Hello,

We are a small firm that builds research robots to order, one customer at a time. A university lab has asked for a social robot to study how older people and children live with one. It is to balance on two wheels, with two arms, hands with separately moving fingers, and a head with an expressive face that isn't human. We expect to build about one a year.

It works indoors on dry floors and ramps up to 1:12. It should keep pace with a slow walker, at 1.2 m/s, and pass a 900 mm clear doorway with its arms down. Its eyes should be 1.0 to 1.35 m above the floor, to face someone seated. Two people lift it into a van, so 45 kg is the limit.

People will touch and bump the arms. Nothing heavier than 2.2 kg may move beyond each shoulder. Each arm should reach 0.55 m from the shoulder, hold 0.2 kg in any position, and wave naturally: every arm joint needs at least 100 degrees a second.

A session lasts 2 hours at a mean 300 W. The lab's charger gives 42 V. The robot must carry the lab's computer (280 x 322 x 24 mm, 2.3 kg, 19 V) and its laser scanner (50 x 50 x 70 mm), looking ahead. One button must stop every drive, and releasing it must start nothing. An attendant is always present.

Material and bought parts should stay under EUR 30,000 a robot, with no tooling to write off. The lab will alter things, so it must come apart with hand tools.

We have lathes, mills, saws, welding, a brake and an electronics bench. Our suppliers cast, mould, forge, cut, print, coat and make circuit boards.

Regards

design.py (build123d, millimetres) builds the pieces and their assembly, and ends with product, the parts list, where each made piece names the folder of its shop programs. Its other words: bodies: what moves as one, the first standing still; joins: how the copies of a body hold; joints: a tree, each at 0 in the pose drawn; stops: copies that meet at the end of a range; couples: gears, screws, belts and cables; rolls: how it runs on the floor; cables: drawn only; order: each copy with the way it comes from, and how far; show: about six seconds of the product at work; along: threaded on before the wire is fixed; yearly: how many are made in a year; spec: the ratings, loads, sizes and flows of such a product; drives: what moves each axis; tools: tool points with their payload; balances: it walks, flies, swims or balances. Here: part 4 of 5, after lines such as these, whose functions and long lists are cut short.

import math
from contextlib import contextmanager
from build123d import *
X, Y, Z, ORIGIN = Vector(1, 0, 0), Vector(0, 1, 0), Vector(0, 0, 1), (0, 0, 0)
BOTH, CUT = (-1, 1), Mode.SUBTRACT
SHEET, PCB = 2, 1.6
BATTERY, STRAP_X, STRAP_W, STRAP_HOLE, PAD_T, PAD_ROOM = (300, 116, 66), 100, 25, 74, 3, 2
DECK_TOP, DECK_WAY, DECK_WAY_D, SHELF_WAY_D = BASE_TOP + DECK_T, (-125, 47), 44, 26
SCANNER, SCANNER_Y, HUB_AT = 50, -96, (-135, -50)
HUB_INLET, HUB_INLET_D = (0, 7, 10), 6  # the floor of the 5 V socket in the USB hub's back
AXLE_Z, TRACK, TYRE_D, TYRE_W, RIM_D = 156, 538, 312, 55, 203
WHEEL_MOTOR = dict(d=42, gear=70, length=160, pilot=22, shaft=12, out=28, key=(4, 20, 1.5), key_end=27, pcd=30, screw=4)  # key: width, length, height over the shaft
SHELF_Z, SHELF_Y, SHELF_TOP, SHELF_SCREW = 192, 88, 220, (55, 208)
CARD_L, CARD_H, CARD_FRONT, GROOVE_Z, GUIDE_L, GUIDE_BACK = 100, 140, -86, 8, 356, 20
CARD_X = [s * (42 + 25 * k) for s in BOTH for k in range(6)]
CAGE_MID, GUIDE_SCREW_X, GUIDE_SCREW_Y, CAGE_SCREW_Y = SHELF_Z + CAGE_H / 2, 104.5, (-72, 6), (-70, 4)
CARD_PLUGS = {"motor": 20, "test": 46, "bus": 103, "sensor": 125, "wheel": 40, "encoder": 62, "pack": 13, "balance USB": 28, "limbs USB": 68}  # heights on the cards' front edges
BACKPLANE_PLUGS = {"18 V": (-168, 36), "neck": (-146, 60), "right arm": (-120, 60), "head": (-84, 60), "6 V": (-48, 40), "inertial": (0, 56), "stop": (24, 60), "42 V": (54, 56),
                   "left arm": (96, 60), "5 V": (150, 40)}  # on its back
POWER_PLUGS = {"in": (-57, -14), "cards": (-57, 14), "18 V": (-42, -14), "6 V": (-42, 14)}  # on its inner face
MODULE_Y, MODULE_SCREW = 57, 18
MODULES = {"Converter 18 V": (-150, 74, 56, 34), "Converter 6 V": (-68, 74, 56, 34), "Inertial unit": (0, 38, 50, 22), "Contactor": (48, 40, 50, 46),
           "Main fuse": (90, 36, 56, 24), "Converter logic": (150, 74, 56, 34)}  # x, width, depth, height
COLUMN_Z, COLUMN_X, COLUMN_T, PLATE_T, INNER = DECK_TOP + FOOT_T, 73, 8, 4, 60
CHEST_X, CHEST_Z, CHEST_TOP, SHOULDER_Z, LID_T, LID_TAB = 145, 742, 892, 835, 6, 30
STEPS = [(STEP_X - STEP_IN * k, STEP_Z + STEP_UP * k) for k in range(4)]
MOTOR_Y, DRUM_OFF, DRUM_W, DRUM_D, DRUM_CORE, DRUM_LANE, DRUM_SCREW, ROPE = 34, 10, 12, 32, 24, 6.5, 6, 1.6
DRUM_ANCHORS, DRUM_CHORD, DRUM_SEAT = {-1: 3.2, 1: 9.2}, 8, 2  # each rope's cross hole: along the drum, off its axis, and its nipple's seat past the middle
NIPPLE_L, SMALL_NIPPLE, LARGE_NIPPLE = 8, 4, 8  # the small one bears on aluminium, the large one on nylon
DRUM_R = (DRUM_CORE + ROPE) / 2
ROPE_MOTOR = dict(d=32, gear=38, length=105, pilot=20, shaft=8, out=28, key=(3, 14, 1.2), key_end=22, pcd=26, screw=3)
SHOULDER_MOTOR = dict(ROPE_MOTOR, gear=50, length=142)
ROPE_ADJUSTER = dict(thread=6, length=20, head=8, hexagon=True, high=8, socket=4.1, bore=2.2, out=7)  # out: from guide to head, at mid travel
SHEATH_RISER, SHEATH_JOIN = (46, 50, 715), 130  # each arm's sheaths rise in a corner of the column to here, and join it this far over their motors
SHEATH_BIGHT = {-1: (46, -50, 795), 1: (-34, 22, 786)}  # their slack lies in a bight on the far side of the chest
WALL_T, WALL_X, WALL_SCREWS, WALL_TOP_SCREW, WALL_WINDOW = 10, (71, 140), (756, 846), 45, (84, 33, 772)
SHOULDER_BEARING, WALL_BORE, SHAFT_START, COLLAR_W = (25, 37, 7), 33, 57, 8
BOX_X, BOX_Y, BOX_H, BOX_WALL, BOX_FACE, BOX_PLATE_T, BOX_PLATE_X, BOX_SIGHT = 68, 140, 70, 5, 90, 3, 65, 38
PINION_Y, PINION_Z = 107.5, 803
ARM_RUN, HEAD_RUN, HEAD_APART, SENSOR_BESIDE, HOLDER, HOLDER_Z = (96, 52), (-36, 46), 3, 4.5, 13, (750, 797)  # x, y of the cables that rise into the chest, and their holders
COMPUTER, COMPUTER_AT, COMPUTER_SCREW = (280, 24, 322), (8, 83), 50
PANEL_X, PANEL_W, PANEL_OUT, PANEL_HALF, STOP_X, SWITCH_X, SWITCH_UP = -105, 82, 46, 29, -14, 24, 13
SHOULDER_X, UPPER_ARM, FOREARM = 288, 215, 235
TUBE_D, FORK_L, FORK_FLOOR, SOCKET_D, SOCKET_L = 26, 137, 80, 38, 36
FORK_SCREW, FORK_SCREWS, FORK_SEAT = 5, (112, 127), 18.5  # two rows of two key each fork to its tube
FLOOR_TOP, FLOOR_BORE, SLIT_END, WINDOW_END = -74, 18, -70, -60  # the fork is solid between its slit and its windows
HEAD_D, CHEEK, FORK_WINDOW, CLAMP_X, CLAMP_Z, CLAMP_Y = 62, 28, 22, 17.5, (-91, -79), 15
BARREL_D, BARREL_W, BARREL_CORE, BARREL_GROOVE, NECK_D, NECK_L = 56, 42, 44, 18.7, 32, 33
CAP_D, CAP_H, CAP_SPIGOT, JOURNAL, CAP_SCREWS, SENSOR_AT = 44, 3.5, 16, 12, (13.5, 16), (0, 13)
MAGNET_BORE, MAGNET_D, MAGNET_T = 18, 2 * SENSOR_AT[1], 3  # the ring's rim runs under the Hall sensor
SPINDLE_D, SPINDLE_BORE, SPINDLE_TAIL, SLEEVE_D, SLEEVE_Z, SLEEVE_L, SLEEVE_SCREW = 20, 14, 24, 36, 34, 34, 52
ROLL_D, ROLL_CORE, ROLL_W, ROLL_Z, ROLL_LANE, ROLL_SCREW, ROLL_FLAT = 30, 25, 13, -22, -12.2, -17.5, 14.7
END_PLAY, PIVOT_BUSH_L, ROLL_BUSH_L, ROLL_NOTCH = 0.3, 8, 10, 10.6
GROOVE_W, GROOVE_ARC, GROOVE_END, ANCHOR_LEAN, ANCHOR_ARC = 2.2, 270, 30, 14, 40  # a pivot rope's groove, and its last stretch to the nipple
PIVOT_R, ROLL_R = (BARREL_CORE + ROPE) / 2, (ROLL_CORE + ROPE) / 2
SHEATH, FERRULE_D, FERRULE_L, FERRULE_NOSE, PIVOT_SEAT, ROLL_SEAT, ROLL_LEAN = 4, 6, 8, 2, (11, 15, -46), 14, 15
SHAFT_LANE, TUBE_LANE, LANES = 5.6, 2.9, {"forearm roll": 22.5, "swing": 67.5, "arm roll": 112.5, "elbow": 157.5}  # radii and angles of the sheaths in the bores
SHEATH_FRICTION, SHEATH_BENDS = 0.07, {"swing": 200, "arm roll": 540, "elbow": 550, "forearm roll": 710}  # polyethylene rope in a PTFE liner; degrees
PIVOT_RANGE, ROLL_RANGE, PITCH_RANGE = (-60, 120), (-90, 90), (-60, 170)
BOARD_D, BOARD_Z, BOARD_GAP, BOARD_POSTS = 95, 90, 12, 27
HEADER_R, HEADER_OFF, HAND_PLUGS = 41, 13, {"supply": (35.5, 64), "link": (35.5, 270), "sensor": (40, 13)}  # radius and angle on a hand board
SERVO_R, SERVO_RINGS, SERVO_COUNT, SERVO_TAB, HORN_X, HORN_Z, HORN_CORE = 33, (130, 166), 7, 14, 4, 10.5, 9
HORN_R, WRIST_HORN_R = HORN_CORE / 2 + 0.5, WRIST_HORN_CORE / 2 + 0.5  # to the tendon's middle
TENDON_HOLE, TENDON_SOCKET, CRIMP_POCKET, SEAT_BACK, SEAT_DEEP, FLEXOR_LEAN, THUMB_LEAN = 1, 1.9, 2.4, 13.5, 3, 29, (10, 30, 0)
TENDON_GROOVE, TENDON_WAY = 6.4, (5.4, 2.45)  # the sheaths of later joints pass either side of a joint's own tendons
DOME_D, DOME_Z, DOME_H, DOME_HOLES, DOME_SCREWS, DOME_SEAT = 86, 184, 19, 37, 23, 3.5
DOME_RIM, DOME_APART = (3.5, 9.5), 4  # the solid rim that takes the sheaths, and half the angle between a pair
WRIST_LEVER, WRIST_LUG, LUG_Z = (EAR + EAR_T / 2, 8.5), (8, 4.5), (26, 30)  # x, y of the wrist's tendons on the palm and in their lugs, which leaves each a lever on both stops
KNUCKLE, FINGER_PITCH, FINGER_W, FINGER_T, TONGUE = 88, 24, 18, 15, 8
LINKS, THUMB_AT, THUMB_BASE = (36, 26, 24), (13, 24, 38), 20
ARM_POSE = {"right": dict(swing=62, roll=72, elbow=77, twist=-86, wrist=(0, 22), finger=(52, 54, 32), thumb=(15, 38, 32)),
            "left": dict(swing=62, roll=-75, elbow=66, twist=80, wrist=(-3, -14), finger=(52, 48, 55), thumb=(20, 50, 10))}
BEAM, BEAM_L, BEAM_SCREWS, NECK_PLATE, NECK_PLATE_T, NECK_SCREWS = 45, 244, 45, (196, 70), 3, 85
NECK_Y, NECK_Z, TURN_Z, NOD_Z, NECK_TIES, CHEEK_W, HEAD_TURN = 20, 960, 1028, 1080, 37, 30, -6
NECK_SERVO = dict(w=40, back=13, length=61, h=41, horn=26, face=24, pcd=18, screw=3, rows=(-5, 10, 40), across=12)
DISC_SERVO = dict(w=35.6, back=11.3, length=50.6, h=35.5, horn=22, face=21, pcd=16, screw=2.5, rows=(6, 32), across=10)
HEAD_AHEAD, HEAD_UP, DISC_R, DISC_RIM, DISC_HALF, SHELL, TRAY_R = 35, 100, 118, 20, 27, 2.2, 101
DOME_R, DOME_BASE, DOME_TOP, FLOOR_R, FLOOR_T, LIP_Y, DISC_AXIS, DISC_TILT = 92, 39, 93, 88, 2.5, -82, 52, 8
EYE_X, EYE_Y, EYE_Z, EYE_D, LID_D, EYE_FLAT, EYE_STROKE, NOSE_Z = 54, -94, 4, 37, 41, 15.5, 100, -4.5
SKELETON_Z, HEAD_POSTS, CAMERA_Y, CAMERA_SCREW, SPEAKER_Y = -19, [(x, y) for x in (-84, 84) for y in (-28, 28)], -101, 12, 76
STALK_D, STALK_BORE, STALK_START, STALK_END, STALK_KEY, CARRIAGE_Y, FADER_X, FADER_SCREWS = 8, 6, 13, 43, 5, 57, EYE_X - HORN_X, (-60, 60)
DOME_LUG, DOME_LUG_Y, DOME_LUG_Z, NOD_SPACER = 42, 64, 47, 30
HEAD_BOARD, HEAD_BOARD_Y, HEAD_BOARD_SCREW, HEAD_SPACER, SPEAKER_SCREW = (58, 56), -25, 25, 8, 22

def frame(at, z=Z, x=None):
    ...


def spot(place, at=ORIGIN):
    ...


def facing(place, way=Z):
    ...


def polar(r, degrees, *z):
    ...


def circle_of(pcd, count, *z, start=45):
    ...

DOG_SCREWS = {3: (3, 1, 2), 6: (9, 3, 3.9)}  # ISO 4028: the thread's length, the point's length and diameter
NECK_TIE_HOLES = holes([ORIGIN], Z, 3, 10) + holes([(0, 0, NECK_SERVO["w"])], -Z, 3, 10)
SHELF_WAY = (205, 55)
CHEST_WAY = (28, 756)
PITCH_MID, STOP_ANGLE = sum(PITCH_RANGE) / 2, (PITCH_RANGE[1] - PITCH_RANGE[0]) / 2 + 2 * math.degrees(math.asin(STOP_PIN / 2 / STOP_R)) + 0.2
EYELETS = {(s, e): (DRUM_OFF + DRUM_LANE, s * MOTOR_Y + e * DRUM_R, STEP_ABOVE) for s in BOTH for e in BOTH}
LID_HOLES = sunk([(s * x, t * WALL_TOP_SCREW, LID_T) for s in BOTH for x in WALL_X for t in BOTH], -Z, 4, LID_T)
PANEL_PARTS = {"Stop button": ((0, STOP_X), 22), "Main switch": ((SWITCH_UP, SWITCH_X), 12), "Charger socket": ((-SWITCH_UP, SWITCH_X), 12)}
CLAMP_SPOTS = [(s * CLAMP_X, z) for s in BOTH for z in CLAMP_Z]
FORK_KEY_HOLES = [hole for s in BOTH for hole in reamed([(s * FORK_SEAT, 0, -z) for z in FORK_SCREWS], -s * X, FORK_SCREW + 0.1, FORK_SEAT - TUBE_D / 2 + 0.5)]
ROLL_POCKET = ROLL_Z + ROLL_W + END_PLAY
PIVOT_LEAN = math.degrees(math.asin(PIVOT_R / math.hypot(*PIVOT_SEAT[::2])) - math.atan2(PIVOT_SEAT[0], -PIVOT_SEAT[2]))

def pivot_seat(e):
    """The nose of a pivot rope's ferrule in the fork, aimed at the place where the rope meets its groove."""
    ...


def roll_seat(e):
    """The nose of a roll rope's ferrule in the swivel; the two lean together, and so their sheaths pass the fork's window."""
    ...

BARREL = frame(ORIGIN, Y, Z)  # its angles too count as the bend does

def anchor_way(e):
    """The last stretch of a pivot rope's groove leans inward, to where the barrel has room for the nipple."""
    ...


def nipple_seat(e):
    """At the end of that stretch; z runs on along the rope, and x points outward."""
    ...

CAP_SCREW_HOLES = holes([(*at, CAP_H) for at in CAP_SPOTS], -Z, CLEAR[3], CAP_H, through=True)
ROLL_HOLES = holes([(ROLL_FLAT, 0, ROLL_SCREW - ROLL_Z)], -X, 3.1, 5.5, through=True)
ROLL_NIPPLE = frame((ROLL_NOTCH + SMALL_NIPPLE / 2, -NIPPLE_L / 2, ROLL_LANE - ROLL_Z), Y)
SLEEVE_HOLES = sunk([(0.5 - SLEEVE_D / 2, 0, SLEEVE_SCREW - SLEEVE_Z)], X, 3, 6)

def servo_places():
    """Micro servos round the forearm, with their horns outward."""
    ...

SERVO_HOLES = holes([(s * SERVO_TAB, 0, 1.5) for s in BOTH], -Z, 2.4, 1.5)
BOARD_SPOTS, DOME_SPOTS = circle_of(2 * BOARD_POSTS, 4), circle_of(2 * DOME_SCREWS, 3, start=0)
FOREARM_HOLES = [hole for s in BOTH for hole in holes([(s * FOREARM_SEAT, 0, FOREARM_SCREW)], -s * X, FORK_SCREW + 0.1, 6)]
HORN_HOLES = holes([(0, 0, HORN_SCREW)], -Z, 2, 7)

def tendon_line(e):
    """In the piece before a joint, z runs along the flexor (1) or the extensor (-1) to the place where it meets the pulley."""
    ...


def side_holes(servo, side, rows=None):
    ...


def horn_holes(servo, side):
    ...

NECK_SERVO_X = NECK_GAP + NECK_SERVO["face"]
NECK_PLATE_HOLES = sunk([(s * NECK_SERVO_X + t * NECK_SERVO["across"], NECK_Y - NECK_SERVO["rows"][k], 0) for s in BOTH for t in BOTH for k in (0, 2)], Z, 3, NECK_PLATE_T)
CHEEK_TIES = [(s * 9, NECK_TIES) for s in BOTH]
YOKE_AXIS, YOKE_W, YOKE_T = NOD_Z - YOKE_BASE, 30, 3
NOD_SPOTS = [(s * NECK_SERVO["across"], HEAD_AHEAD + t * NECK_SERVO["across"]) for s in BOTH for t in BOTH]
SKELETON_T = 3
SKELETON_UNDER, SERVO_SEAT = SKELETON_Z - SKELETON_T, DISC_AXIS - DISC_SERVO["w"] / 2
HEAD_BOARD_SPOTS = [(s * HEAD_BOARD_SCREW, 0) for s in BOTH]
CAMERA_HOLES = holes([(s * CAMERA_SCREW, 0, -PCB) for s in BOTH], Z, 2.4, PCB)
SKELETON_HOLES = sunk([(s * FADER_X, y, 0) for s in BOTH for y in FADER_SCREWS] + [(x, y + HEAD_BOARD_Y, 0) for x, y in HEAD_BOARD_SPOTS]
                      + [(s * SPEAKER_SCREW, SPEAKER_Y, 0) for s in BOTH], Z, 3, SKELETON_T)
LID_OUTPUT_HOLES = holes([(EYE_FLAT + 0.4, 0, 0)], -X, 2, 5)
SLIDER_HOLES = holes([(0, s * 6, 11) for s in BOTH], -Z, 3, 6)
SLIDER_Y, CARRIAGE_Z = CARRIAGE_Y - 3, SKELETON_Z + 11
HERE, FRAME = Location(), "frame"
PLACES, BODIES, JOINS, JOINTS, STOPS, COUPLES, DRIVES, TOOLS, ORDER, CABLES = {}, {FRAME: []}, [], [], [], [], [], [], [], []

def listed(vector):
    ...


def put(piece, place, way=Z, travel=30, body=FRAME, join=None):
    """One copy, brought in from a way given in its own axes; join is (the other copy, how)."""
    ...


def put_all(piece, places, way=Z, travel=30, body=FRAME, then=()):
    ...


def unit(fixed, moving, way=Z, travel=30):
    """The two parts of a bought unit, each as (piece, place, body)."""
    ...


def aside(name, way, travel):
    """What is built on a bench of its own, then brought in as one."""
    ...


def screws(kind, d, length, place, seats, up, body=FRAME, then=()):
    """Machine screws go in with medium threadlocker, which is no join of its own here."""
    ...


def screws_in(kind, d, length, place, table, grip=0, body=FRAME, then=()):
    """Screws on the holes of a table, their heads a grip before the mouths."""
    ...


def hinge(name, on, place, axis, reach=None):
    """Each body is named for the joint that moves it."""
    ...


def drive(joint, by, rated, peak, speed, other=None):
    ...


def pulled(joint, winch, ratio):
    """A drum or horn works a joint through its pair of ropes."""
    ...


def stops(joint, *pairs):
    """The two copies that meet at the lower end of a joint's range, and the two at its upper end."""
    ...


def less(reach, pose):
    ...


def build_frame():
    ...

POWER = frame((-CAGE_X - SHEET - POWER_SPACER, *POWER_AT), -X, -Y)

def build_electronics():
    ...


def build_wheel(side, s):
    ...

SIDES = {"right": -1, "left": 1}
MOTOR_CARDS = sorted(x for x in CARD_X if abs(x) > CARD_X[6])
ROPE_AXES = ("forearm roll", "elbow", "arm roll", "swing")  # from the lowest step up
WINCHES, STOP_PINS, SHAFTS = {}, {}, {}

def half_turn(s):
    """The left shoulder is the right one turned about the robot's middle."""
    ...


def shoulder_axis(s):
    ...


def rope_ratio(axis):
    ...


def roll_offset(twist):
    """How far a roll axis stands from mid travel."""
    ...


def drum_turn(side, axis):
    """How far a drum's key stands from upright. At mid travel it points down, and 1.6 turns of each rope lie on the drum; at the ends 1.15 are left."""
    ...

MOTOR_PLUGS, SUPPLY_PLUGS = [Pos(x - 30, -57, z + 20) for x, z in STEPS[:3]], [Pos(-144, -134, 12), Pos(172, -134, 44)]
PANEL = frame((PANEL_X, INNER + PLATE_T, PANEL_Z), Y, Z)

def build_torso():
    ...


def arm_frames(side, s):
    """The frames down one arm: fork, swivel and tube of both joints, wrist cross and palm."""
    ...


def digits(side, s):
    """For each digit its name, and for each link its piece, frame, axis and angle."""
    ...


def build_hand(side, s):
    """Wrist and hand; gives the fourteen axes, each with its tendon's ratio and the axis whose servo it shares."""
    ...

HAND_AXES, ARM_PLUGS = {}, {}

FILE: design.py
def build_forearm(side, s):
    forearm, arm, servos = arm_frames(side, s)[0][1][2], f"{side} forearm roll", []
    core = put("Forearm frame", forearm, body=arm)
    JOINS.extend([name, core, "press"] for name in put_all("Insert M3", [forearm * Pos(*at, BOARD_Z) for at in BOARD_SPOTS], -Z, 30, arm))
    for k, place in enumerate(forearm * place for place in servo_places()):
        horn = hinge(f"{side} horn {k + 1}", arm, place * Pos(HORN_X, 0, HORN_Z), Z)
        servos.append((horn, unit(("Micro servo", place, arm), ("Wrist horn" if k < 2 else "Servo horn", place * Pos(HORN_X, 0, 0), horn), Z, 25)))
        screws_in("Cap", 2, 6, place * Pos(HORN_X, 0, 0), HORN_HOLES, 0, horn)
        screws_in("Tapping", 2.2, 6.5, place, SERVO_HOLES, 0, arm)
    near = forearm * Pos(0, 0, BOARD_Z - PCB)
    put("Hand board", near, -Z, 30, arm)
    put_all("Spacer M3x12", [near * frame((*at, 0), -Z) for at in BOARD_SPOTS], Z, 10, arm)
    put("Hand board", near * Pos(0, 0, -BOARD_GAP) * Rot(180, 0, 0), Z, 20, arm)
    screws("Button", 3, 6, near, [(*at, -BOARD_GAP - PCB) for at in BOARD_SPOTS], -Z, arm)
    HAND_AXES[side] = build_hand(side, s)
    for (axis, (ratio, other)), (horn, servo) in zip(HAND_AXES[side].items(), servos):
        lever = ratio * (2 if other else 1)
        pulled(axis, horn, ratio)
        drive(axis, servo, 0.12 * lever, 0.22 * lever, 500 / ratio, other)  # the sheaths take 30%


def build_joint(side, frames, carrier, pivot, roll, bend, twist, sensor):
    """A rope-driven joint: a pivot in the fork, and a rotation in the swivel. Gives its fork and its tube."""
    fork, swivel, tube = frames
    hinge(pivot, carrier, fork, Y, less(PIVOT_RANGE, bend))
    hinge(roll, pivot, swivel * Pos(0, 0, 12), Z, less(ROLL_RANGE, roll_offset(twist)))
    housing = put("Joint fork", fork, body=carrier)
    for e in BOTH:
        put_all("Sheath ferrule", [fork * pivot_seat(e)], -Z, FERRULE_L + 0.3, carrier, [facing(fork, (-e * 6, -e * 9, 0)), facing(fork) * 100])
    with aside(pivot, facing(swivel), 60):
        barrel = put("Joint swivel", swivel, body=pivot)
        for s in BOTH:
            put("Pivot bush", swivel * frame((0, s * (BARREL_W / 2 - PIVOT_BUSH_L), 0), s * Y), Z, 15, pivot, (barrel, "press"))
        put_all("Sheath ferrule", [swivel * roll_seat(e) for e in BOTH], -Z, 12, pivot)
        put_all("Large nipple", [swivel * nipple_seat(e) for e in BOTH], X, 15, pivot)
        put("Magnet ring", swivel * frame((0, sensor * (BARREL_W / 2 - MAGNET_T), 0), sensor * Y), Z, 10, pivot, (barrel, "glue"))
        put("Roll bush", swivel * Pos(0, 0, NECK_L - ROLL_BUSH_L), Z, 15, pivot, (barrel, "press"))
        put("Roll bush", swivel * Pos(0, 0, ROLL_POCKET), -Z, 30, pivot, (barrel, "press"))
        spindle = put("Arm tube", tube, Z, 80, roll)
        pulley = tube * Pos(0, 0, ROLL_Z) * Rot(0, 0, roll_offset(twist) - twist)
        with aside(f"{roll} pulley", facing(tube, -Z), 35):
            put("Roll pulley", pulley, body=roll)
            put("Small nipple", pulley * ROLL_NIPPLE, facing(ROLL_NIPPLE.inverse(), X), 10, roll)
        head, = screws("Cap", 3, 8, pulley, [ROLL_HOLES[0]["at"]], X, roll)
        put("Tube sleeve", tube * Pos(0, 0, SLEEVE_Z), Z, 110, roll)
        screws_in("Sunk", 3, 10, tube * Pos(0, 0, SLEEVE_Z), SLEEVE_HOLES, 0, roll)
    stops(pivot, *[(barrel, housing)] * 2)
    stops(roll, *[(head, barrel)] * 2)
    for s in BOTH:
        cap = fork * frame((0, s * CHEEK, 0), s * Y, -s * X)
        name = put("Pivot cap", cap, Z, 20, carrier)
        screws_in("Tapping", 2.9, 9.5, cap, CAP_SCREW_HOLES, 0, carrier)
        if s == sensor:
            put("Hall sensor", cap * Pos(*SENSOR_AT, 0), Z, 15, carrier, (name, "glue"))
    for axis in (pivot, roll):  # 5 N m, 7.5 at peak, and 290 degrees a second at the drum; the bushes take 8%, and each sheath a share by its bends
        name = axis.removeprefix(side + " ")
        (drum, motor), ratio, kept = WINCHES[side, name], rope_ratio(axis), 0.92 * math.exp(-SHEATH_FRICTION * math.radians(SHEATH_BENDS[name]))
        pulled(axis, drum, ratio)
        drive(axis, motor, kept * 5 * ratio, kept * 7.5 * ratio, 290 / ratio)
    return housing, spindle


def clamp_fork(fork, body, s, *pair):
    JOINS.append([*pair, "clamp"])
    screws_in("Button", FORK_SCREW, 10, fork, FORK_KEY_HOLES, 0, body)
    screws("Button", 3, 35, fork, [(x, s * CLAMP_Y, z) for x, z in CLAMP_SPOTS], s * Y, body, [facing(fork, s * Y) * 14, facing(fork, -X) * 150])
    put_all("Nut M3", [fork * frame((x, -s * CLAMP_Y, z), -s * Y, X) for x, z in CLAMP_SPOTS], Z, 12, body)


def build_arm(side, s):
    (upper, lower), pose = arm_frames(side, s)[0], ARM_POSE[side]
    pitch, swing, roll, elbow, twist = (f"{side} {axis}" for axis in ("pitch", *ROPE_AXES[::-1]))
    with aside(f"{side} shoulder joint", s * X, 70):
        fork, tube = build_joint(side, upper, pitch, swing, roll, pose["swing"], pose["roll"], -s)
    clamp_fork(upper[0], pitch, -s, fork, SHAFTS[side])
    with aside(f"{side} elbow joint", facing(lower[0]), 70):
        fork, _ = build_joint(side, lower, roll, elbow, twist, pose["elbow"], pose["twist"], s)
    clamp_fork(lower[0], roll, s, fork, tube)
    with aside(f"{side} forearm", facing(lower[2]), 70):
        build_forearm(side, s)
    for hole in FOREARM_HOLES:  # in between the boards and the servos
        screws_in("Button", FORK_SCREW, 10, lower[2], [hole], 0, twist, then=[facing(lower[2], hole["along"]) * -BOARD_D / 2])
    ARM_PLUGS[side] = lower[0] * frame((42, -s * 30, -35 + s * 15), Z, X)
    put("Arm plug", ARM_PLUGS[side], -s * Y, 80, roll)


NOD = Pos(0, NECK_Y, NOD_Z) * Rot(0, 0, HEAD_TURN)
HEAD = NOD * Pos(0, -HEAD_AHEAD, HEAD_UP)

HEAD_CARD = Pos(0, HEAD_BOARD_Y, SKELETON_Z + HEAD_SPACER)


def build_neck():
    pitch, turn = hinge("neck pitch", FRAME, Pos(0, NECK_Y, NECK_Z), X, (-30, 30)), hinge("neck turn", "neck pitch", Pos(0, NECK_Y, TURN_Z), Z, less((-80, 80), HEAD_TURN))
    plate, lid, half = Pos(0, 0, CHEST_TOP + BEAM), Pos(0, 0, CHEST_TOP - LID_T), NECK_SERVO["w"] / 2
    with aside("lid and neck", Z, 30):
        put("Chest lid", lid)
        with aside("neck beam", Z, 20):
            put("Neck beam", frame((-BEAM_L / 2, 0, CHEST_TOP + BEAM / 2), X, Y))
            put_all("Slot nut 10", [frame((s * x, 0, z), up * Z, X) for s in BOTH for x, z, up in ((BEAM_SCREWS, CHEST_TOP, -1), (NECK_SCREWS, CHEST_TOP + BEAM, 1))], X, BEAM_L)
        screws("Button", 6, 16, lid, [(s * BEAM_SCREWS, 0, 0) for s in BOTH], -Z)
        with aside("neck base", Z, 20):
            put("Neck plate", plate)
            for side, s in SIDES.items():
                with aside(f"{side} neck cheek", Z, 20):
                    servo = frame((s * NECK_SERVO_X, NECK_Y, NECK_Z), X, Z)
                    names = unit(("Neck servo", servo, FRAME), ("Neck servo horn", servo, pitch))
                    put("Neck cheek", frame((s * half + SHEET * (s > 0), NECK_Y, NECK_Z), -X, -Y), s * Z, 20, pitch)
                    screws_in("Button", 3, 6, servo, horn_holes(NECK_SERVO, -s), SHEET, pitch)
            drive(pitch, names, 4, 10, 300)
            screws_in("Sunk", 3, 8, plate, NECK_PLATE_HOLES)
        screws("Button", 6, 12, plate, [(s * NECK_SCREWS, 0, NECK_PLATE_T) for s in BOTH], Z)
        strap = Pos(0, NECK_Y - NECK_SERVO["rows"][2], NECK_Z + half)
        put("Neck strap", strap)
        screws("Button", 3, 6, strap, [(s * NECK_SERVO_X + t * NECK_SERVO["across"], 0, SHEET) for s in BOTH for t in BOTH], Z)
        for ahead, up in CHEEK_TIES:
            tie = frame((-half, NECK_Y - ahead, NECK_Z + up), X, Z)
            put("Neck tie", tie, X, 60, pitch)
            screws_in("Button", 3, 6, tie, NECK_TIE_HOLES, SHEET, pitch)
        servo, yoke = frame((0, NECK_Y, TURN_Z), Z, -X), NOD * Pos(0, 0, -YOKE_AXIS)
        drive(turn, unit(("Neck servo", servo, pitch), ("Neck servo horn", servo * Rot(0, 0, HEAD_TURN), turn), Z, 50), 2, 5, 300)
        for s in BOTH:
            screws_in("Button", 3, 6, servo, side_holes(NECK_SERVO, s, NECK_SERVO["rows"][:2]), SHEET, pitch)
        put("Neck yoke", yoke, Z, 20, turn)
        screws("Button", 3, 8, yoke, circle_of(NECK_SERVO["pcd"], 4, YOKE_T), Z, turn)
    screws_in("Sunk", 4, 12, lid, LID_HOLES)


def build_head():
    head, skeleton, nod_servo = hinge("nod", "neck turn", NOD, X, (-30, 30)), HEAD * Pos(0, 0, SKELETON_UNDER), NOD * frame(ORIGIN, X, Y)
    disc_servos = {s: HEAD * frame((0, 0, s * DISC_AXIS), X, -s * Z) for s in BOTH}
    discs = {s: hinge(name, head, disc_servos[s], Z, (-DISC_TILT, DISC_TILT)) for s, name in zip(BOTH, ("jaw", "brow"))}

    def disc_servo(s):
        drive(discs[s], unit(("Disc servo", disc_servos[s], head), ("Disc servo horn", disc_servos[s], discs[s]), -X), 1, 3, 360)
        screws_in("Button", 2.5, 10, disc_servos[s], side_holes(DISC_SERVO, 1), 4, head)

    with aside("head", Z, 50):
        put("Head skeleton", skeleton, body=head)
        for side, s in SIDES.items():
            fader = HEAD * Pos(s * FADER_X, 0, SKELETON_Z)
            JOINTS.append({"name": f"{side} eye slide", "type": "slide", "on": head, "moves": f"{side} eye slide", "at": listed(spot(fader, (0, SLIDER_Y, 6))),
                           "axis": listed(facing(HEAD, -Y)), "range": [0, EYE_STROKE]})
            drive(f"{side} eye slide", unit(("Fader", fader, head), ("Fader slider", fader * Pos(0, SLIDER_Y, 0), f"{side} eye slide")), 1, 2, 330)
        put_all("Head spacer", [HEAD * HEAD_CARD * Pos(*at, -HEAD_SPACER) for at in HEAD_BOARD_SPOTS], Z, 15, head)
        put("Speaker", HEAD * Pos(0, SPEAKER_Y, SKELETON_Z), body=head)
        screws_in("Sunk", 3, 6, skeleton, SKELETON_HOLES, 0, head)
        put("Head board", HEAD * HEAD_CARD, body=head)
        screws("Button", 3, 6, HEAD * HEAD_CARD, [(*at, PCB) for at in HEAD_BOARD_SPOTS], Z, head)
        for side, s in SIDES.items():
            slide, carriage = f"{side} eye slide", HEAD * Pos(s * FADER_X, SLIDER_Y, CARRIAGE_Z)
            servo, coupler = HEAD * frame((s * FADER_X, CARRIAGE_Y, EYE_Z), -Y, s * X), HEAD * frame((s * EYE_X, CARRIAGE_Y, EYE_Z), -Y, X)
            roll = hinge(f"{side} eye roll", slide, coupler * Pos(0, 0, 6), Z, (-45, 45))
            put("Eye carriage", carriage, body=slide)
            screws("Sunk", 3, 8, carriage, [(0, h["at"][1], 4) for h in SLIDER_HOLES], Z, slide)
            drive(roll, unit(("Micro servo", servo, slide), ("Roll coupler", coupler, roll)), 0.16, 0.3, 360)
            screws_in("Tapping", 2.2, 6.5, servo, SERVO_HOLES, 0, slide)
        with aside("nod servo", -Z, 20):
            drive(head, unit(("Neck servo", nod_servo, head), ("Neck servo horn", nod_servo, "neck turn")), 2, 5, 300)
            put_all("Spacer M3x30", [skeleton * Pos(*at, -NOD_SPACER) for at in NOD_SPOTS], Z, 10, head)
        screws("Button", 3, 8, skeleton, [(*at, SKELETON_T) for at in NOD_SPOTS], Z, head)
        with aside("middle disc", Z, 60):
            put("Middle disc", HEAD, body=head)
            camera = HEAD * frame((0, CAMERA_Y, NOSE_Z), -Y, X)
            put("Camera", camera, -Z, 25, head)
            screws_in("Tapping", 2.2, 6.5, camera, CAMERA_HOLES, 0, head)
            disc_servo(1)
        with aside("middle tray", -Z, 110):
            put("Middle tray", HEAD, body=head)
            disc_servo(-1)
        screws("Tapping", 2.9, 13, skeleton, [(*at, -2) for at in HEAD_POSTS], -Z, head)
        for side, s in SIDES.items():
            eye, roll = HEAD * Pos(s * EYE_X, EYE_Y, EYE_Z), f"{side} eye roll"
            lid = hinge(f"{side} eyelid", roll, eye, X, (-35, 60))
            with aside(f"{side} eye", facing(HEAD, -Y), 160):
                ball = put("Eyeball", eye, body=roll)
                servo = unit(("Lid servo", eye, roll), ("Lid servo output", eye, lid), X)
                JOINS.append([servo[0], ball, "glue"])
                drive(lid, servo, 0.04, 0.08, 400)
                put("Eyelid", eye, Vector(0, *polar(1, 118)), 30, lid)
                screws_in("Cap", 2, 6, eye, LID_OUTPUT_HOLES, 2, lid)
                put("Pin 2x8", eye * frame((-EYE_FLAT - 2.4, 0, 0), X), -Z, 12, roll, (ball, "press"))
                put("Eye stalk", eye * frame((0, STALK_START, 0), Y, Z), Z, 15, roll, (ball, "glue"))
            put("Small dog screw", HEAD * Pos(s * EYE_X, STALK_END - STALK_KEY, EYE_Z + STALK_D / 2 + DOG_SCREWS[3][0]), Z, 30, roll)
        for s, name in zip(BOTH, ("Lower", "Upper")):
            put(f"{name} floor", HEAD, s * Z, 90, discs[s])
            screws_in("Button", 2.5, 8, disc_servos[s], horn_holes(DISC_SERVO, 1) + horn_holes(DISC_SERVO, -1), 3, discs[s])
            put(f"{name} dome", HEAD, s * Z, 90, discs[s])
            screws("Tapping", 2.9, 13, HEAD, [(t * DOME_LUG, DOME_LUG_Y + 4, s * DOME_LUG_Z) for t in BOTH], Y, discs[s])
    screws_in("Button", 3, 8, nod_servo, horn_holes(NECK_SERVO, 1) + horn_holes(NECK_SERVO, -1), YOKE_T, "neck turn")


build_frame()
build_electronics()
WHEELS = [build_wheel(side, s) for side, s in SIDES.items()]
build_torso()
build_neck()
for side, s in SIDES.items():
    build_arm(side, s)
build_head()


# ---------------------------------------------------------------- cables, ropes and tendons
RED, DARK, GREY, PURPLE, WHITE, WIRE = "#b01c1c plastic", "#151516 rubber", "#b4b2a6 plastic", "#5c2850 plastic", "#e8e4d8 plastic", "stainless steel"
TENDON, LOOSE = 0.8, 500  # a loose cable bends as widely as its corners allow
PLUS, MINUS, XT60_PITCH, XT30_PITCH, HEADER_PITCH, SH_PITCH = 1, -1, 7.2, 5, 2.54, 1
POLE_PITCH = {"42 V": XT60_PITCH, "18 V": XT30_PITCH, "6 V": 5.7, "5 V": 3.96, "stop": 5}  # each rail has a plug of another kind
ARM_CABLE, SENSOR_LEAD, PLUG_UP, RISER_Y, PANEL_WIRES_Y = 6, 2.5, PCB + 4.5, 54, 60
FUSES = {40: (11, 7), 7.5: (2, -2), 5: (-8, -11.5)}  # amperes: the places of its two terminals on the block


def on(body, place, *points, bend=LOOSE):
    """Corners of a cable on one body, each with its bend radius."""
    return [(body, spot(place, at), bend) for at in points]


def fixed(*points, bend=LOOSE):
    return on(FRAME, HERE, *points, bend=bend)


def wound(body, place, r, start, end, z=0, lead=0):
    """Corners that wrap a rope about the z axis of place, between two angles, rising by lead a turn."""
    count = math.ceil(abs(end - start) / 60)
    turn = (end - start) / count
    return on(body, place, *[polar(r / math.cos(math.radians(turn / 2)), start + turn * (k + 0.5), z + lead * abs(turn) * (k + 0.5) / 360) for k in range(count)], bend=r)


def beside(corners, offset):
    """A strand of a loom: its offset is carried round each corner."""
    ways = [(b[1] - a[1]).normalized() for a, b in zip(corners, corners[1:])]
    offset, strand = Vector(offset), []
    for (body, at, bend), before, after in zip(corners, ways[:1] + ways, ways + ways[-1:]):
        offset -= before * offset.dot(before + after) / before.dot(before + after)
        strand.append((body, at + offset, bend))
        offset -= after * offset.dot(after)
    return strand


def cable(d, finish, corners):
    """Straight runs and arcs along the corners; where two arcs would overlap, they share the run between them."""
    legs = [b[1] - a[1] for a, b in zip(corners, corners[1:])]
    ways = [leg.normalized() for leg in legs]
    halves = [0] + [math.tan(math.radians(a.get_angle(b)) / 2) for a, b in zip(ways, ways[1:])] + [0]
    widest = [leg.length / max(a + b, 1e-6) for leg, a, b in zip(legs, halves, halves[1:])]
    through = [(*corners[0][:2], ways[0])]
    for k, (body, at, bend) in enumerate(corners[1:-1]):
        lead = halves[k + 1] * min(bend, *widest[k:k + 2])
        through += [(body, at - ways[k] * lead, ways[k]), (body, at + ways[k + 1] * lead, ways[k + 1])]
    through.append((*corners[-1][:2], ways[-1]))
    kept = [a for a, b in zip(through, through[1:]) if (a[1] - b[1]).length > 0.3] + through[-1:]
    CABLES.append({"d": d, "finish": finish, "through": [[body, listed(at), listed(way)] for body, at, way in kept]})


def pair(d, corners, across, colours=(RED, DARK)):
    for s, colour in zip(BOTH, colours):
        cable(d, colour, beside(corners, across * s * 0.55 * d))


def servo_lead(d, corners, across, row, pitch=HEADER_PITCH):
    """Ground, 6 V and signal side by side, each to its pin in a header's row."""
    for pin, colour in zip((-1, 0, 1), (DARK, RED, WHITE)):
        cable(d, colour, beside(corners, across * 1.1 * d * pin)[:-2] + [(body, at + row * pitch * pin, bend) for body, at, bend in corners[-2:]])


def cable_tie(place, d, body=FRAME, colour=WHITE):
    r = d / 2 + 0.75
    cable(1.5, colour, on(body, place, (r, 0, 0)) + wound(body, place, r, 0, 360) + on(body, place, (r, 10, 2)))


def terminal(module, dx=0):
    x, width, depth, height = MODULES[module]
    return Vector(x + dx, MODULE_Y + 6.5 - depth / 2, SHELF_Z + height + 6)


def from_terminal(module, dx, z):
    at = terminal(module, dx)
    return fixed(at, (at.X, at.Y, z), bend=16)


def from_backplane(plug, y, pole=0):
    x, up = BACKPLANE_PLUGS[plug]
    x += pole * POLE_PITCH.get(plug, 0) / 2
    return fixed((x, GUIDE_BACK + PCB, CAGE_MID + up), (x, y, CAGE_MID + up), bend=18)


def from_card(x, plug, y):
    z = SHELF_Z + GROOVE_Z + CARD_PLUGS[plug]
    return fixed((x + PCB / 2 + 2, CARD_FRONT + 6, z), (x + 5, y, z), bend=13)


def power_plug(plug, pole, out=20):
    """Plus is the outer pin of each plug."""
    x, y = POWER_PLUGS[plug]
    y += pole * math.copysign(XT60_PITCH if plug in ("in", "cards") else XT30_PITCH, y) / 2
    return on(FRAME, POWER, (x, y, 0), (x, y, -out), bend=13)


def wire_supply():
    """Battery, fuse, main switch, stop circuit, contactor, power board and converters."""
    panel = {name: spot(PANEL, (*at, PANEL_OUT - 30)) for name, (at, d) in PANEL_PARTS.items()}
    rise = lambda y: fixed((BATTERY[0] / 2 + 8, y - 20, 103), (192, y - 20, 103), (SHELF_WAY[0], y, 160), (SHELF_WAY[0], y, 268), bend=20)
    to_panel = lambda x, z: fixed((x, PANEL_WIRES_Y, 292), (x, PANEL_WIRES_Y, 705), (-108, 55, 738), (-107, 55, z), bend=14)
    fuse = lambda rating, end, z: from_terminal("Main fuse", FUSES[rating][end], z)
    switch, stop, charger = panel["Main switch"], panel["Stop button"], panel["Charger socket"]
    cable(4, RED, rise(51) + fuse(40, 0, 268)[::-1])
    cable(4, DARK, rise(59) + fixed((-150, 72, 268)) + power_plug("in", MINUS)[::-1])
    for dz, x, start in ((-2.2, -116, fuse(40, 1, 298)), (2.2, -120.5, from_terminal("Contactor", 10, 292))):
        cable(4, RED, start + to_panel(x, switch.Z + dz) + fixed((-107, switch.Y + 6, switch.Z + dz), (switch.X - 5, switch.Y + 6, switch.Z + dz), bend=13))
    cable(4, RED, from_terminal("Contactor", -12, 276) + fixed((-150, 48, 284)) + power_plug("in", PLUS)[::-1])
    cable(2.5, RED, from_terminal("Contactor", 13, 258) + fuse(7.5, 0, 258)[::-1])
    cable(2.5, RED, fuse(7.5, 1, 250) + from_terminal("Converter logic", -22, 250)[::-1])
    for dz, x, start in ((-4, -124.5, fuse(7.5, 1, 304)), (4, -127, from_terminal("Contactor", -2, 284))):
        cable(2, RED, start + to_panel(x, stop.Z + dz) + fixed((-113, stop.Y, stop.Z + dz)))
    for pin, colour, start in ((2, RED, fuse(7.5, 1, 316)), (1, RED, from_terminal("Contactor", -2, 264)), (0, DARK, from_terminal("Contactor", -7, 269)),
                               (-1, WHITE, from_terminal("Contactor", 2, 256))):  # standby, the coil's ends, and RUN to the auxiliary contact
        cable(2, colour, start + from_backplane("stop", 40, pin)[::-1])
    cable(1.5, WHITE, from_terminal("Contactor", 5.5, 252) + from_terminal("Converter 6 V", 0, 252)[::-1])  # from there to both servo converters' enable inputs
    cable(1.5, WHITE, from_terminal("Converter 6 V", 0, 246) + from_terminal("Converter 18 V", 0, 246)[::-1])
    pair(1.2, fixed((5, -BATTERY[1] / 2, 112), (5, -76, 112), (5, -76, 150), bend=12) + from_card(0, "pack", -104)[::-1], X, (WHITE, DARK))  # the battery's thermistor
    cable(2.5, RED, fuse(40, 1, 240) + fuse(5, 0, 240)[::-1])
    for dz, x, colour, start in ((4, -129.5, RED, fuse(5, 1, 308)), (6.5, -132, DARK, from_terminal("Converter logic", -25, 312))):
        cable(2, colour, start + to_panel(x, charger.Z + dz) + fixed((-107, charger.Y + 6, charger.Z + dz), (charger.X - 5, charger.Y + 6, charger.Z + dz - 5), bend=9))
    cable(2.5, DARK, from_terminal("Converter logic", -25, 272) + fixed((-150, 66, 262)) + power_plug("in", MINUS)[::-1])
    inlet = spot(Pos(*HUB_AT, DECK_TOP), HUB_INLET)
    to_hub = fixed((130, 68, 300), (130, 68, 362), (-90, 68, 362), (-128, 38, 372), (-128, 38, inlet.Z), inlet + Y * 30, inlet, bend=12)
    for pole, colour in ((PLUS, RED), (MINUS, DARK)):
        dx = pole * XT30_PITCH / 2
        cable(3.5, colour, from_backplane("42 V", 44 + 2 * pole, pole) + power_plug("cards", pole)[::-1])
        for rail, stagger, d, way in (("18 V", -2, 2.5, []), ("6 V", 2, 4, fixed((-160, 52 + dx, 318)))):  # way: round the backplane's plugs
            cable(2.5, colour, from_terminal(f"Converter {rail}", dx - 20, 260 + stagger * pole) + way + power_plug(rail, pole)[::-1])
            cable(d, colour, from_terminal(f"Converter {rail}", dx + 20, 280) + from_backplane(rail, 40, pole)[::-1])
        cable(2, colour, from_terminal("Converter logic", dx, 280) + from_backplane("5 V", 40, pole)[::-1])
        cable(2, colour, from_terminal("Converter logic", dx, 250) + beside(to_hub, X * pole * 1.1))
    cable(3, DARK, from_terminal("Inertial unit", 0, 280) + from_backplane("inertial", 40)[::-1])
    for s, plug in zip(BOTH, SUPPLY_PLUGS):  # the battery's leads for a bench supply hang over the front rail
        pair(2.5, fixed((s * BATTERY[0] / 2, -36, 110), (s * 178, -36, 112), (s * 160, -80, 146), (plug.position.X, -138, 146)) + on(FRAME, plug, (-s * 8, 0, 50), (0, 0, 34), (0, 0, 20)), Y)
    edge = COMPUTER_AT[0] + COMPUTER[0] / 2
    lead = from_terminal("Converter logic", 22, 330) + fixed((160, 72, 420), (200, 83, 490), (200, 83, 582), (edge, 83, 584), bend=36)
    cable(4, DARK, lead)
    cable(14, DARK, fixed((200, 83, 516), (200, 83, 544)))  # its ferrite


def wire_cards():
    """The loom from the cards' fronts to the ten arm motors, the wheel motors' leads, the ribbon and the USB leads."""
    trunk = fixed((130, -112, 160), (-110, -112, 160), (-150, -134, 260), (-180, -136, 410), (-192, -56, 434), (-168, 0, 416), bend=46)
    cable(15, DARK, trunk)  # the loom's sleeve
    for x in (-10, 66, 112):
        cable_tie(frame((x, *tuple(trunk[0][1])[1:]), X, -Y), 15)
    targets = [(k, s) for k in range(len(STEPS) + 1) for s in BOTH]
    for x, (k, s), offset in zip(MOTOR_CARDS, targets, circle_of(8.4, 8) + [(-1.5, 0), (1.5, 0)]):
        loom, colour = beside(trunk, (0, *offset)), (PURPLE, RED, PURPLE)[k % 3]
        lead = from_card(x, "motor", -110 + offset[0]) + fixed((x + 5, -112 + offset[0], (160 if x > 0 else 172) + offset[1]), bend=13)
        lead += loom[1:] if x > 0 else fixed((x / 2 - 66, -132, 172), bend=10) + loom[2:]
        if k == len(STEPS):
            motor = half_turn(s) * frame((SHOULDER_MOTOR["length"] - BOX_FACE - 8, -PINION_Y, PINION_Z))
            hole = Vector(-CHEST_WAY[0], s * (INNER + PLATE_T), CHEST_WAY[1])
            lead += fixed((-145, s * 3, 425), (-145, s * 3, 712), (-48, s * 3, 712), (-48, s * 3, CHEST_WAY[1]), hole - s * Y * 30, hole + s * Y * 24, bend=13)
            end = on(FRAME, motor, (0, 0, -40), (0, 0, -15), bend=13)
            cable(3.5, DARK, lead + end)
            cable_tie(motor * frame((-24, 0, 0), X, -Z), SHOULDER_MOTOR["d"] - 2)
            if s < 0:  # the sleeve across the chest
                cable(8, DARK, fixed(*[lead[-1][1] + (end[0][1] - lead[-1][1]) * share for share in (0.15, 0.8)]))
        else:
            tail, z = STEPS[k][0] - ROPE_MOTOR["length"] + 7, STEPS[k][1]
            lead += fixed((tail, s * 8, 422), (tail, s * 8, z + 45), bend=13)
            if s < 0 and k < len(MOTOR_PLUGS):
                cable(3, colour, lead + fixed((tail, -57, z + 45)) + on(FRAME, MOTOR_PLUGS[k], (-30, 0, 56), (0, 0, 58), (0, 0, 40)))
                cable(3, colour, on(FRAME, MOTOR_PLUGS[k], ORIGIN, (0, 0, -18)) + fixed((tail, -68, z), (tail, -MOTOR_Y - 15, z)))
            else:
                cable(3, colour, lead + fixed((tail, s * MOTOR_Y, z + 45), (tail, s * MOTOR_Y, z + 15), bend=13))
        cable(3.5, GREY, fixed((x + 5, CARD_FRONT - 9, 301), (x + 8, CARD_FRONT - 12, 270)) + from_card(x, "test", -106)[::-1])
    for s in BOTH:
        run = from_card(s * CARD_X[6], "wheel", -126) + fixed((s * 30, -126, 144), (s * 16, -70, 148), (s * 16, -50, AXLE_Z), (s * 16, 1 - WHEEL_MOTOR["d"] / 2, AXLE_Z))
        pair(2.5, run, Z, (RED, PURPLE))
        cable(3, PURPLE, from_card(s * CARD_X[6], "encoder", -132) + fixed((s * 24, -132, 136), (s * 12, -70, AXLE_Z - 14), (s * 12, -18.5, AXLE_Z - 8)))
    ribbon = from_card(MOTOR_CARDS[0], "bus", -98) + fixed((-60, -95, 305), (60, -95, 300)) + from_card(MOTOR_CARDS[-1], "bus", -98)[::-1]
    for k in range(-2, 3):
        cable(2, GREY, beside(ribbon, Z * 2 * k))
    hub = Pos(*HUB_AT, DECK_TOP)
    for dx, low, plug in ((-9, 150, "balance USB"), (9, 118, "limbs USB")):
        cable(3.5, GREY, on(FRAME, hub, (dx, -6, 16.5), (dx, -88, 20), bend=30) + fixed((-118 + dx, -146, 260), (-105 + dx, -142, low), (-10, -140, low + 20)) + from_card(0, plug, -135)[::-1])
    cable(3.5, DARK, fixed((-SCANNER / 2, SCANNER_Y - 8, 402), (-88, -104, 400), (-92, -86, 456)) + on(FRAME, hub, (45, -8, 40), (24.5, 0, 30)))
    cable(3.5, DARK, on(FRAME, hub, (0, 0, 56), (0, 0, 85)) + fixed((-185, -30, 480), (-185, 83, 500), (COMPUTER_AT[0] - COMPUTER[0] / 2, 83, 500)))
    cable(3, WHITE, fixed((-40, -66, 572), (-13, -73, 562), (75, -68, 562), (151, 70, 562), (153, 100, 562), (-137, 100, 562), (-153, 20, 562), (-146, -56, 562), (-40, -66, 566), bend=9))  # tie


def riser(x, start):
    """Up through the deck, between motors and computer, to below the chest."""
    return start + fixed((x, RISER_Y, 362), (x, RISER_Y, 690), bend=18)


def lane(body, place, r, angle, *heights):
    return on(body, place, *[polar(r, angle, z) for z in heights])


def pivot_wrap(e, at, fork, swivel, carrier, pivot, bend):
    """A sheath from its lane at the fork's floor to its ferrule, and its rope's way round one side of the swivel to its nipple."""
    y, seat = e * BARREL_GROOVE, fork * pivot_seat(e)
    return (on(carrier, fork, (*at, FLOOR_TOP + 1)) + on(carrier, seat, (0, 0, -FERRULE_L - 6), (0, 0, -FERRULE_L), (0, 0, -FERRULE_NOSE)),
            wound(carrier, fork * BARREL, PIVOT_R, e * (90 + PIVOT_LEAN), e * 90, y) + wound(pivot, swivel * BARREL, PIVOT_R, e * 90 - bend, -e * GROOVE_END, y)
            + on(pivot, swivel * anchor_way(e), (PIVOT_R, 0, 0), bend=10) + wound(pivot, swivel * anchor_way(e), PIVOT_R, 0, -e * ANCHOR_ARC) + on(pivot, swivel * nipple_seat(e), (0, 0, NIPPLE_L)))


def roll_wrap(e, at, fork, swivel, tube, carrier, pivot, roll, twist):
    """A sheath's loop out of the fork's window to its ferrule in the swivel, and its rope's way round the roll pulley to the nipple."""
    notch, seat = roll_offset(twist) - twist, swivel * roll_seat(e)
    nipple = tube * Pos(0, 0, ROLL_Z) * Rot(0, 0, notch) * ROLL_NIPPLE * Pos(0, 0, NIPPLE_L / 2)
    return (on(carrier, fork, (*at, WINDOW_END)) + on(pivot, swivel, (0, e * 7, -56), (-40, e * 6, -42)) + on(pivot, seat, (0, 0, -3 * FERRULE_L), (0, 0, -FERRULE_NOSE)),
            wound(pivot, swivel, ROLL_R, e * (90 + ROLL_LEAN), e * 60, ROLL_LANE) + wound(roll, tube, ROLL_R, e * 60 - twist, notch + e * 28, ROLL_LANE)
            + on(roll, nipple, (0, 0, e * (NIPPLE_L / 2 + 0.8)), ORIGIN, bend=3))


def drum_wrap(side, s, k, e):
    """A rope from its nipple in the drum, round its dead turns and its working turns, up to its adjuster."""
    (x, z), axis, at = STEPS[k], ROPE_AXES[k], DRUM_ANCHORS[e]
    body, drum = WINCHES[side, axis][0], frame((x + DRUM_OFF, s * MOTOR_Y, z), X, Z)
    turn, out = drum_turn(side, axis), math.degrees(math.acos(DRUM_CHORD / DRUM_R))
    return (on(body, drum * Rot(0, 0, turn), (-DRUM_CHORD, e * (NIPPLE_L - DRUM_SEAT), at), polar(DRUM_R, 180 + e * out, at), bend=ROPE)
            + wound(body, drum, DRUM_R, turn + 180 + e * out, 360 + e * 630, at, -e * ROPE)
            + on(FRAME, Pos(x, 0, z) * Pos(*EYELETS[s, e]), (0, 0, ROPE_ADJUSTER["out"] - ROPE_ADJUSTER["length"])))


def sheath_run(s, k, e, angle):
    """A sheath from its adjuster to its lane in the shoulder shaft's mouth.

    The swing's go straight there. The others cross a pivot, and lie loose in a bight that passes under the tie rods.
    """
    (x, z), shaft, at = STEPS[k], shoulder_axis(s), polar(SHAFT_LANE, angle, 0)
    socket = Pos(x, 0, z + ROPE_ADJUSTER["out"]) * Pos(*EYELETS[s, e])
    run = on(FRAME, socket, *[(0, 0, ROPE_ADJUSTER["high"] * share) for share in (0.3, 1, 2)])
    if ROPE_AXES[k] == "swing":
        return run + lane(FRAME, shaft, SHAFT_LANE, angle, SHAFT_START - 16, SHAFT_START)
    rise_x, rise_y, top = SHEATH_RISER
    trunk = lane(FRAME, shaft, 0, 0, SHAFT_START, SHAFT_START - 9) + fixed(SHEATH_BIGHT[s], *[(rise_x, s * rise_y, up) for up in (top, z + SHEATH_JOIN) if up <= top], (rise_x, s * rise_y, z), bend=30)
    return run + beside(trunk, facing(shaft, at))[-2::-1]


def rope_arm(side, s):
    """Eight ropes, bare and straight from drum to adjuster, then each in its own sheath to a ferrule at its joint.

    The sheaths are wire coils with PTFE liners. They slide freely in shaft and tube: a joint that bends draws on their bight, and gives back as it straightens.
    """
    (upper, lower), pose = arm_frames(side, s)[0], ARM_POSE[side]
    pitch, swing, roll, elbow, twist = (f"{side} {axis}" for axis in ("pitch", *ROPE_AXES[::-1]))
    for k, axis in enumerate(ROPE_AXES):
        for e in BOTH:
            angle = LANES[axis] * (-e if axis in ROPE_AXES[:2] else e)
            at, down = polar(SHAFT_LANE, angle), polar(SHAFT_LANE, angle)[0]
            sheath = sheath_run(s, k, e, angle) + lane(pitch, upper[0], SHAFT_LANE, angle, -FORK_FLOOR + 1)
            if axis == "swing":
                loop, end = pivot_wrap(e, at, *upper[:2], pitch, swing, pose["swing"])
            elif axis == "arm roll":
                loop, end = roll_wrap(e, at, *upper, pitch, swing, roll, pose["roll"])
            else:  # over the shoulder, into the spindle's tail, and half a turn round in the upper arm's tube
                start = -e * (135 if axis == "elbow" else 45)
                turn = pose["roll"] - math.copysign(180, pose["roll"])
                sheath += on(pitch, upper[0], (*at, WINDOW_END + 1 - down / 4)) + on(swing, upper[1], polar(TUBE_LANE, start, down - 68), polar(TUBE_LANE, start, -20), bend=14)
                sheath += lane(roll, upper[2], TUBE_LANE, start - pose["roll"] + turn / 2, 45) + lane(roll, lower[0], TUBE_LANE, start + 180, -FORK_FLOOR + 1)
                at = polar(TUBE_LANE, start + 180)
                loop, end = pivot_wrap(e, at, *lower[:2], roll, elbow, pose["elbow"]) if axis == "elbow" else roll_wrap(e, at, *lower, roll, elbow, twist, pose["twist"])
            cable(SHEATH, DARK, sheath + loop)
            cable(ROPE, DARK, drum_wrap(side, s, k, e) + sheath + loop + end)

def hand_plug(board, body, name, out):
    """Outward from a header at a board's rim."""
    r, angle = HAND_PLUGS[name]
    return on(body, board, polar(r, angle, PLUG_UP), polar(out, angle, PLUG_UP))


def wire_arm(side, s):
    """Supply and bus to the forearm's boards, the joints' Hall sensors, and the servos' leads. None shares the shoulder shaft with the ropes."""
    upper, lower = arm_frames(side, s)[0]
    pitch, swing, roll, elbow, arm = (f"{side} {axis}" for axis in ("pitch", *ROPE_AXES[::-1]))
    near = lower[2] * Pos(0, 0, BOARD_Z - PCB)
    far, plug = near * Pos(0, 0, -BOARD_GAP) * Rot(180, 0, 0), ARM_PLUGS[side]
    first, second = ("supply", "link")[::s]
    (x, y), out = ARM_RUN, WALL_WINDOW[2] + 2
    rise = riser(-128, from_backplane("right arm", RISER_Y)) if s < 0 else from_backplane("left arm", y)
    chest = fixed((s * x, y, 725), (s * x, y, out), (s * 170, 22, out), bend=18)
    slack = (on(pitch, HERE, (-214, 52, 800), (-296, 54, 856)) + on(roll, HERE, (-348, 34, 815), (-366, -14, 772)) if s < 0 else
             on(pitch, HERE, (166, 44, 830), (186, 30, 890), (240, 40, 866)) + on(roll, HERE, (282, 48, 780), (300, 40, 722), (262, 36, 684), (292, 36, 630))
             + on(roll, lower[0], (-54, 20, -50), (-30, -52, -66), (22, -52, -90)))
    cable(ARM_CABLE, DARK, rise + chest + slack + on(roll, plug, (4, 0, -50), ORIGIN))
    spare = lambda name, *corners: on(arm, far, *[polar(r, HAND_PLUGS[name][1] + s * turn, z) for r, turn, z in corners])  # a loop for elbow and roll
    cable(4.5, "#d8c0c4 plastic", on(roll, plug, (0, 0, 20), (0, 0, 38)) + spare(first, (80 - 10 * s, 100 + 5 * s, 26), (100, 34, 20)) + hand_plug(far, arm, first, 80)[::-1])
    cable(3.5, GREY, hand_plug(far, arm, second, 66) + hand_plug(near, arm, first, 66)[::-1])
    sensor = lambda body, fork, t, *more: on(body, fork, (0, t * (CHEEK + CAP_H + 3), SENSOR_AT[1]), (0, t * (CHEEK + 16), SENSOR_AT[1]), *more)
    card, foot = MOTOR_CARDS[2 * ROPE_AXES.index("swing") + (s > 0)], (x, y - SENSOR_BESIDE) if s > 0 else (-134, RISER_Y - 2)
    down = from_card(card, "sensor", -100) + fixed((card + 5, -100, 353.5), (card + 5, -80, 353.5), (card - 20, -60, 372), (*foot, 372), (*foot, 690), bend=8)
    # The shoulder's lead is tied to the fork's socket, on the side that is lowest at mid pitch. The loop before the tie serves the whole range
    loop = fixed(*[(s * (CHEST_X + 9), *at) for at in ((24, out), (30, 746), (64, 762), (58, 815))], bend=14)
    tie = upper[0] * Rot(0, 0, s * PITCH_MID) * Pos(SENSOR_LEAD / 2, 0, -sum(FORK_SCREWS) / 2)
    tied = on(pitch, tie, (SOCKET_D / 2, 0, -14.5), (SOCKET_D / 2, 0, 10), bend=10)
    cable(SENSOR_LEAD, DARK, down + beside(chest, -Y * SENSOR_BESIDE)[:-1] + loop + tied + sensor(pitch, upper[0], -s, (0, -s * 32, -52), (30, -s * 26, -70), (36, 0, -88))[::-1])
    cable_tie(tie, SOCKET_D + SENSOR_LEAD, pitch, DARK)
    r, angle = HAND_PLUGS["sensor"]
    cable(SENSOR_LEAD, DARK, sensor(roll, lower[0], s, (30, s * 48, 10)) + spare("sensor", (64, -50, 40), (56, -52, 22)) + on(arm, far, polar(r, angle, 20), polar(r, angle, PCB)))
    for k, place in enumerate(servo_places()):
        ring, angle = k // SERVO_COUNT, 360 / SERVO_COUNT * (k + k // SERVO_COUNT / 2) - HEADER_OFF
        past = 17 * (abs(angle % 360 - HAND_PLUGS[first][1]) < 10)  # round the inner board's plug
        way = ([(HEADER_R, 0, BOARD_Z + 14), (HEADER_R, 0, BOARD_Z)] if ring == 0 else
               [(37, 0, BOARD_Z + 20), (52, past, BOARD_Z + 10), (52, past, 62), (HEADER_R, 0, 62), (HEADER_R, 0, BOARD_Z - BOARD_GAP - 2 * PCB)])
        lead = on(arm, lower[2] * place, (-7, 6, -2), (-7, 9, 1), (-12, 8.4, 3)) + on(arm, lower[2], *[polar(r, angle - turn, z) for r, turn, z in way])
        servo_lead(1, lead, facing(lower[2]), facing(lower[2], Vector(polar(1, angle + (90 if ring else -90), 0))))


def finger_run(side, s, digit, last, e):
    """A tendon in its sheath past the joints before its own, then bare from its seat round the pulley to its crimp."""
    run, before = [], f"{side} wrist tilt"
    for n, (piece, link, _, angle) in enumerate(digits(side, s)[digit][:last + 1]):
        body, bent = f"{side} {digit} {n + 1}", angle - THUMB_LEAN[n] * (digit == "thumb")
        pulley = link * Rot(0, 0, s * 90 * (piece == "Thumb root"))
        seat, wheel = pulley * Rot(0, -bent, 0), pulley * frame(ORIGIN, Y, Z)
        if n == last:
            run += on(before, seat * tendon_line(e), (0, 0, -SEAT_BACK - 4), (0, 0, -FINGER_T / 2), bend=4)
            run += wound(body, wheel, HORN_R, e * 90 + FLEXOR_LEAN * (e > 0) - bent, e * 8) + on(body, wheel, polar(HORN_R, e * 8, 0))
        elif piece != "Thumb root":
            r, y = TENDON_WAY[0] - 0.42 * e, TENDON_WAY[1] * (1 if last == 2 else -1)
            run += on(before, seat, (-r, y, -SEAT_BACK - 4), (-r, y, -FINGER_T / 2), bend=4) + wound(body, wheel, r, -90 - bent, -90, y) + on(body, link, (-r, y, 2), bend=4)
        before = body
    return run


def tendons(side, s):
    """A pair from each horn through the dome; those of the fingers loop to the back of the hand.

    Each is a 0.4 wire with a crimp at each end. From the dome on it runs in a 0.8 coil sheath, whose 1.8 ferrules stand on the shoulders
    of their seats."""
    (_, (_, _, forearm)), _, palm = arm_frames(side, s)
    arm, hand = f"{side} forearm roll", f"{side} wrist tilt"
    for k, (axis, place) in enumerate(zip(HAND_AXES[side], servo_places())):
        horn, angle = forearm * place * Pos(HORN_X, 0, HORN_Z), (360 / SERVO_COUNT * (k + k // SERVO_COUNT / 2)) % 360
        (digit, joint), back = axis.split()[1:], angle - 180
        r = (WRIST_HORN_R if digit == "wrist" else HORN_R) + 0.1
        for e in BOTH:
            at = lambda radius, z, turn=0: Vector(polar(radius, angle + turn, z)) - Vector(polar(0.45 * e, angle + turn + 90, 0))
            run = on(f"{side} horn {k + 1}", horn, polar(r, 180 + e * 90, e * 0.38)) + wound(f"{side} horn {k + 1}", horn, r, 180 + e * 90, 180 - e * 90, e * 0.38)
            run += on(arm, forearm * place, (11, e * r * 0.9, HORN_Z), bend=4) + on(arm, forearm, polar(DOME_HOLES, angle - e * DOME_APART, DOME_Z + 2), bend=3)
            run += on(arm, forearm, polar(DOME_HOLES, angle - e * DOME_APART, DOME_Z + 23), bend=7)
            if digit == "wrist":
                t = 1 if joint == "bend" else -1
                (x, y), lug = (e * WRIST_LEVER[0], e * t * WRIST_LEVER[1]), (e * WRIST_LUG[0], e * t * WRIST_LUG[1])
                turn = (math.degrees(math.atan2(lug[1], lug[0])) - angle + 180) % 360 - 180
                count = math.ceil(abs(turn) / 40)
                run += on(arm, forearm, *[at(29, DOME_Z + 26, turn * (n + 0.5) / count) for n in range(count)], at(22, DOME_Z + 21, turn))
                run += on(arm, forearm, (*lug, DOME_Z + 21), (*lug, DOME_Z + LUG_Z[1] + 1), bend=4)
                span = run[-1][1] * 0.15 + spot(palm, (x, y, -1)) * 0.85
                cable(TENDON, WIRE, run + on(f"{side} wrist bend", HERE, span) + on(hand, palm, (x, y, -1), (x, y, 5), bend=4))
                continue
            last, lanes = int(joint) - 1, back / 30
            if digit == "thumb" and last:
                turn = (-s * 70 - angle + 180) % 360 - 180
                run += on(arm, forearm, at(40, DOME_Z + 36, turn / 2), at(42, FOREARM, turn)) + on(f"{side} thumb 1", digits(side, s)[digit][0][1], (-24, e * 0.4 + 2 * last - 2, 0), bend=8)
            else:
                run += on(arm, forearm, at(44, DOME_Z + 34, -back * 0.4)) + on(hand, palm, (-62 - 11 * (k % 5), 7 * lanes + e, -22 + 8 * (k % 4)))
                if digit == "thumb":
                    run += on(hand, palm, *[(x, -s * (THUMB_AT[1] - HORN_R), THUMB_AT[2] + e * 0.45) for x in (-56, -14)])
                else:
                    across = {"index": -s, "middle": 0, "ring": s}[digit] * FINGER_PITCH
                    run += on(hand, palm, (-56 - 6 * (k % 3), 3 * lanes, 31 + e), (-4, lanes, 31 + e), (-3, across * 0.3, 48), (0.42 * e - 4.4, across * 0.95, 63))
            cable(TENDON, WIRE, run + finger_run(side, s, digit, last, e))
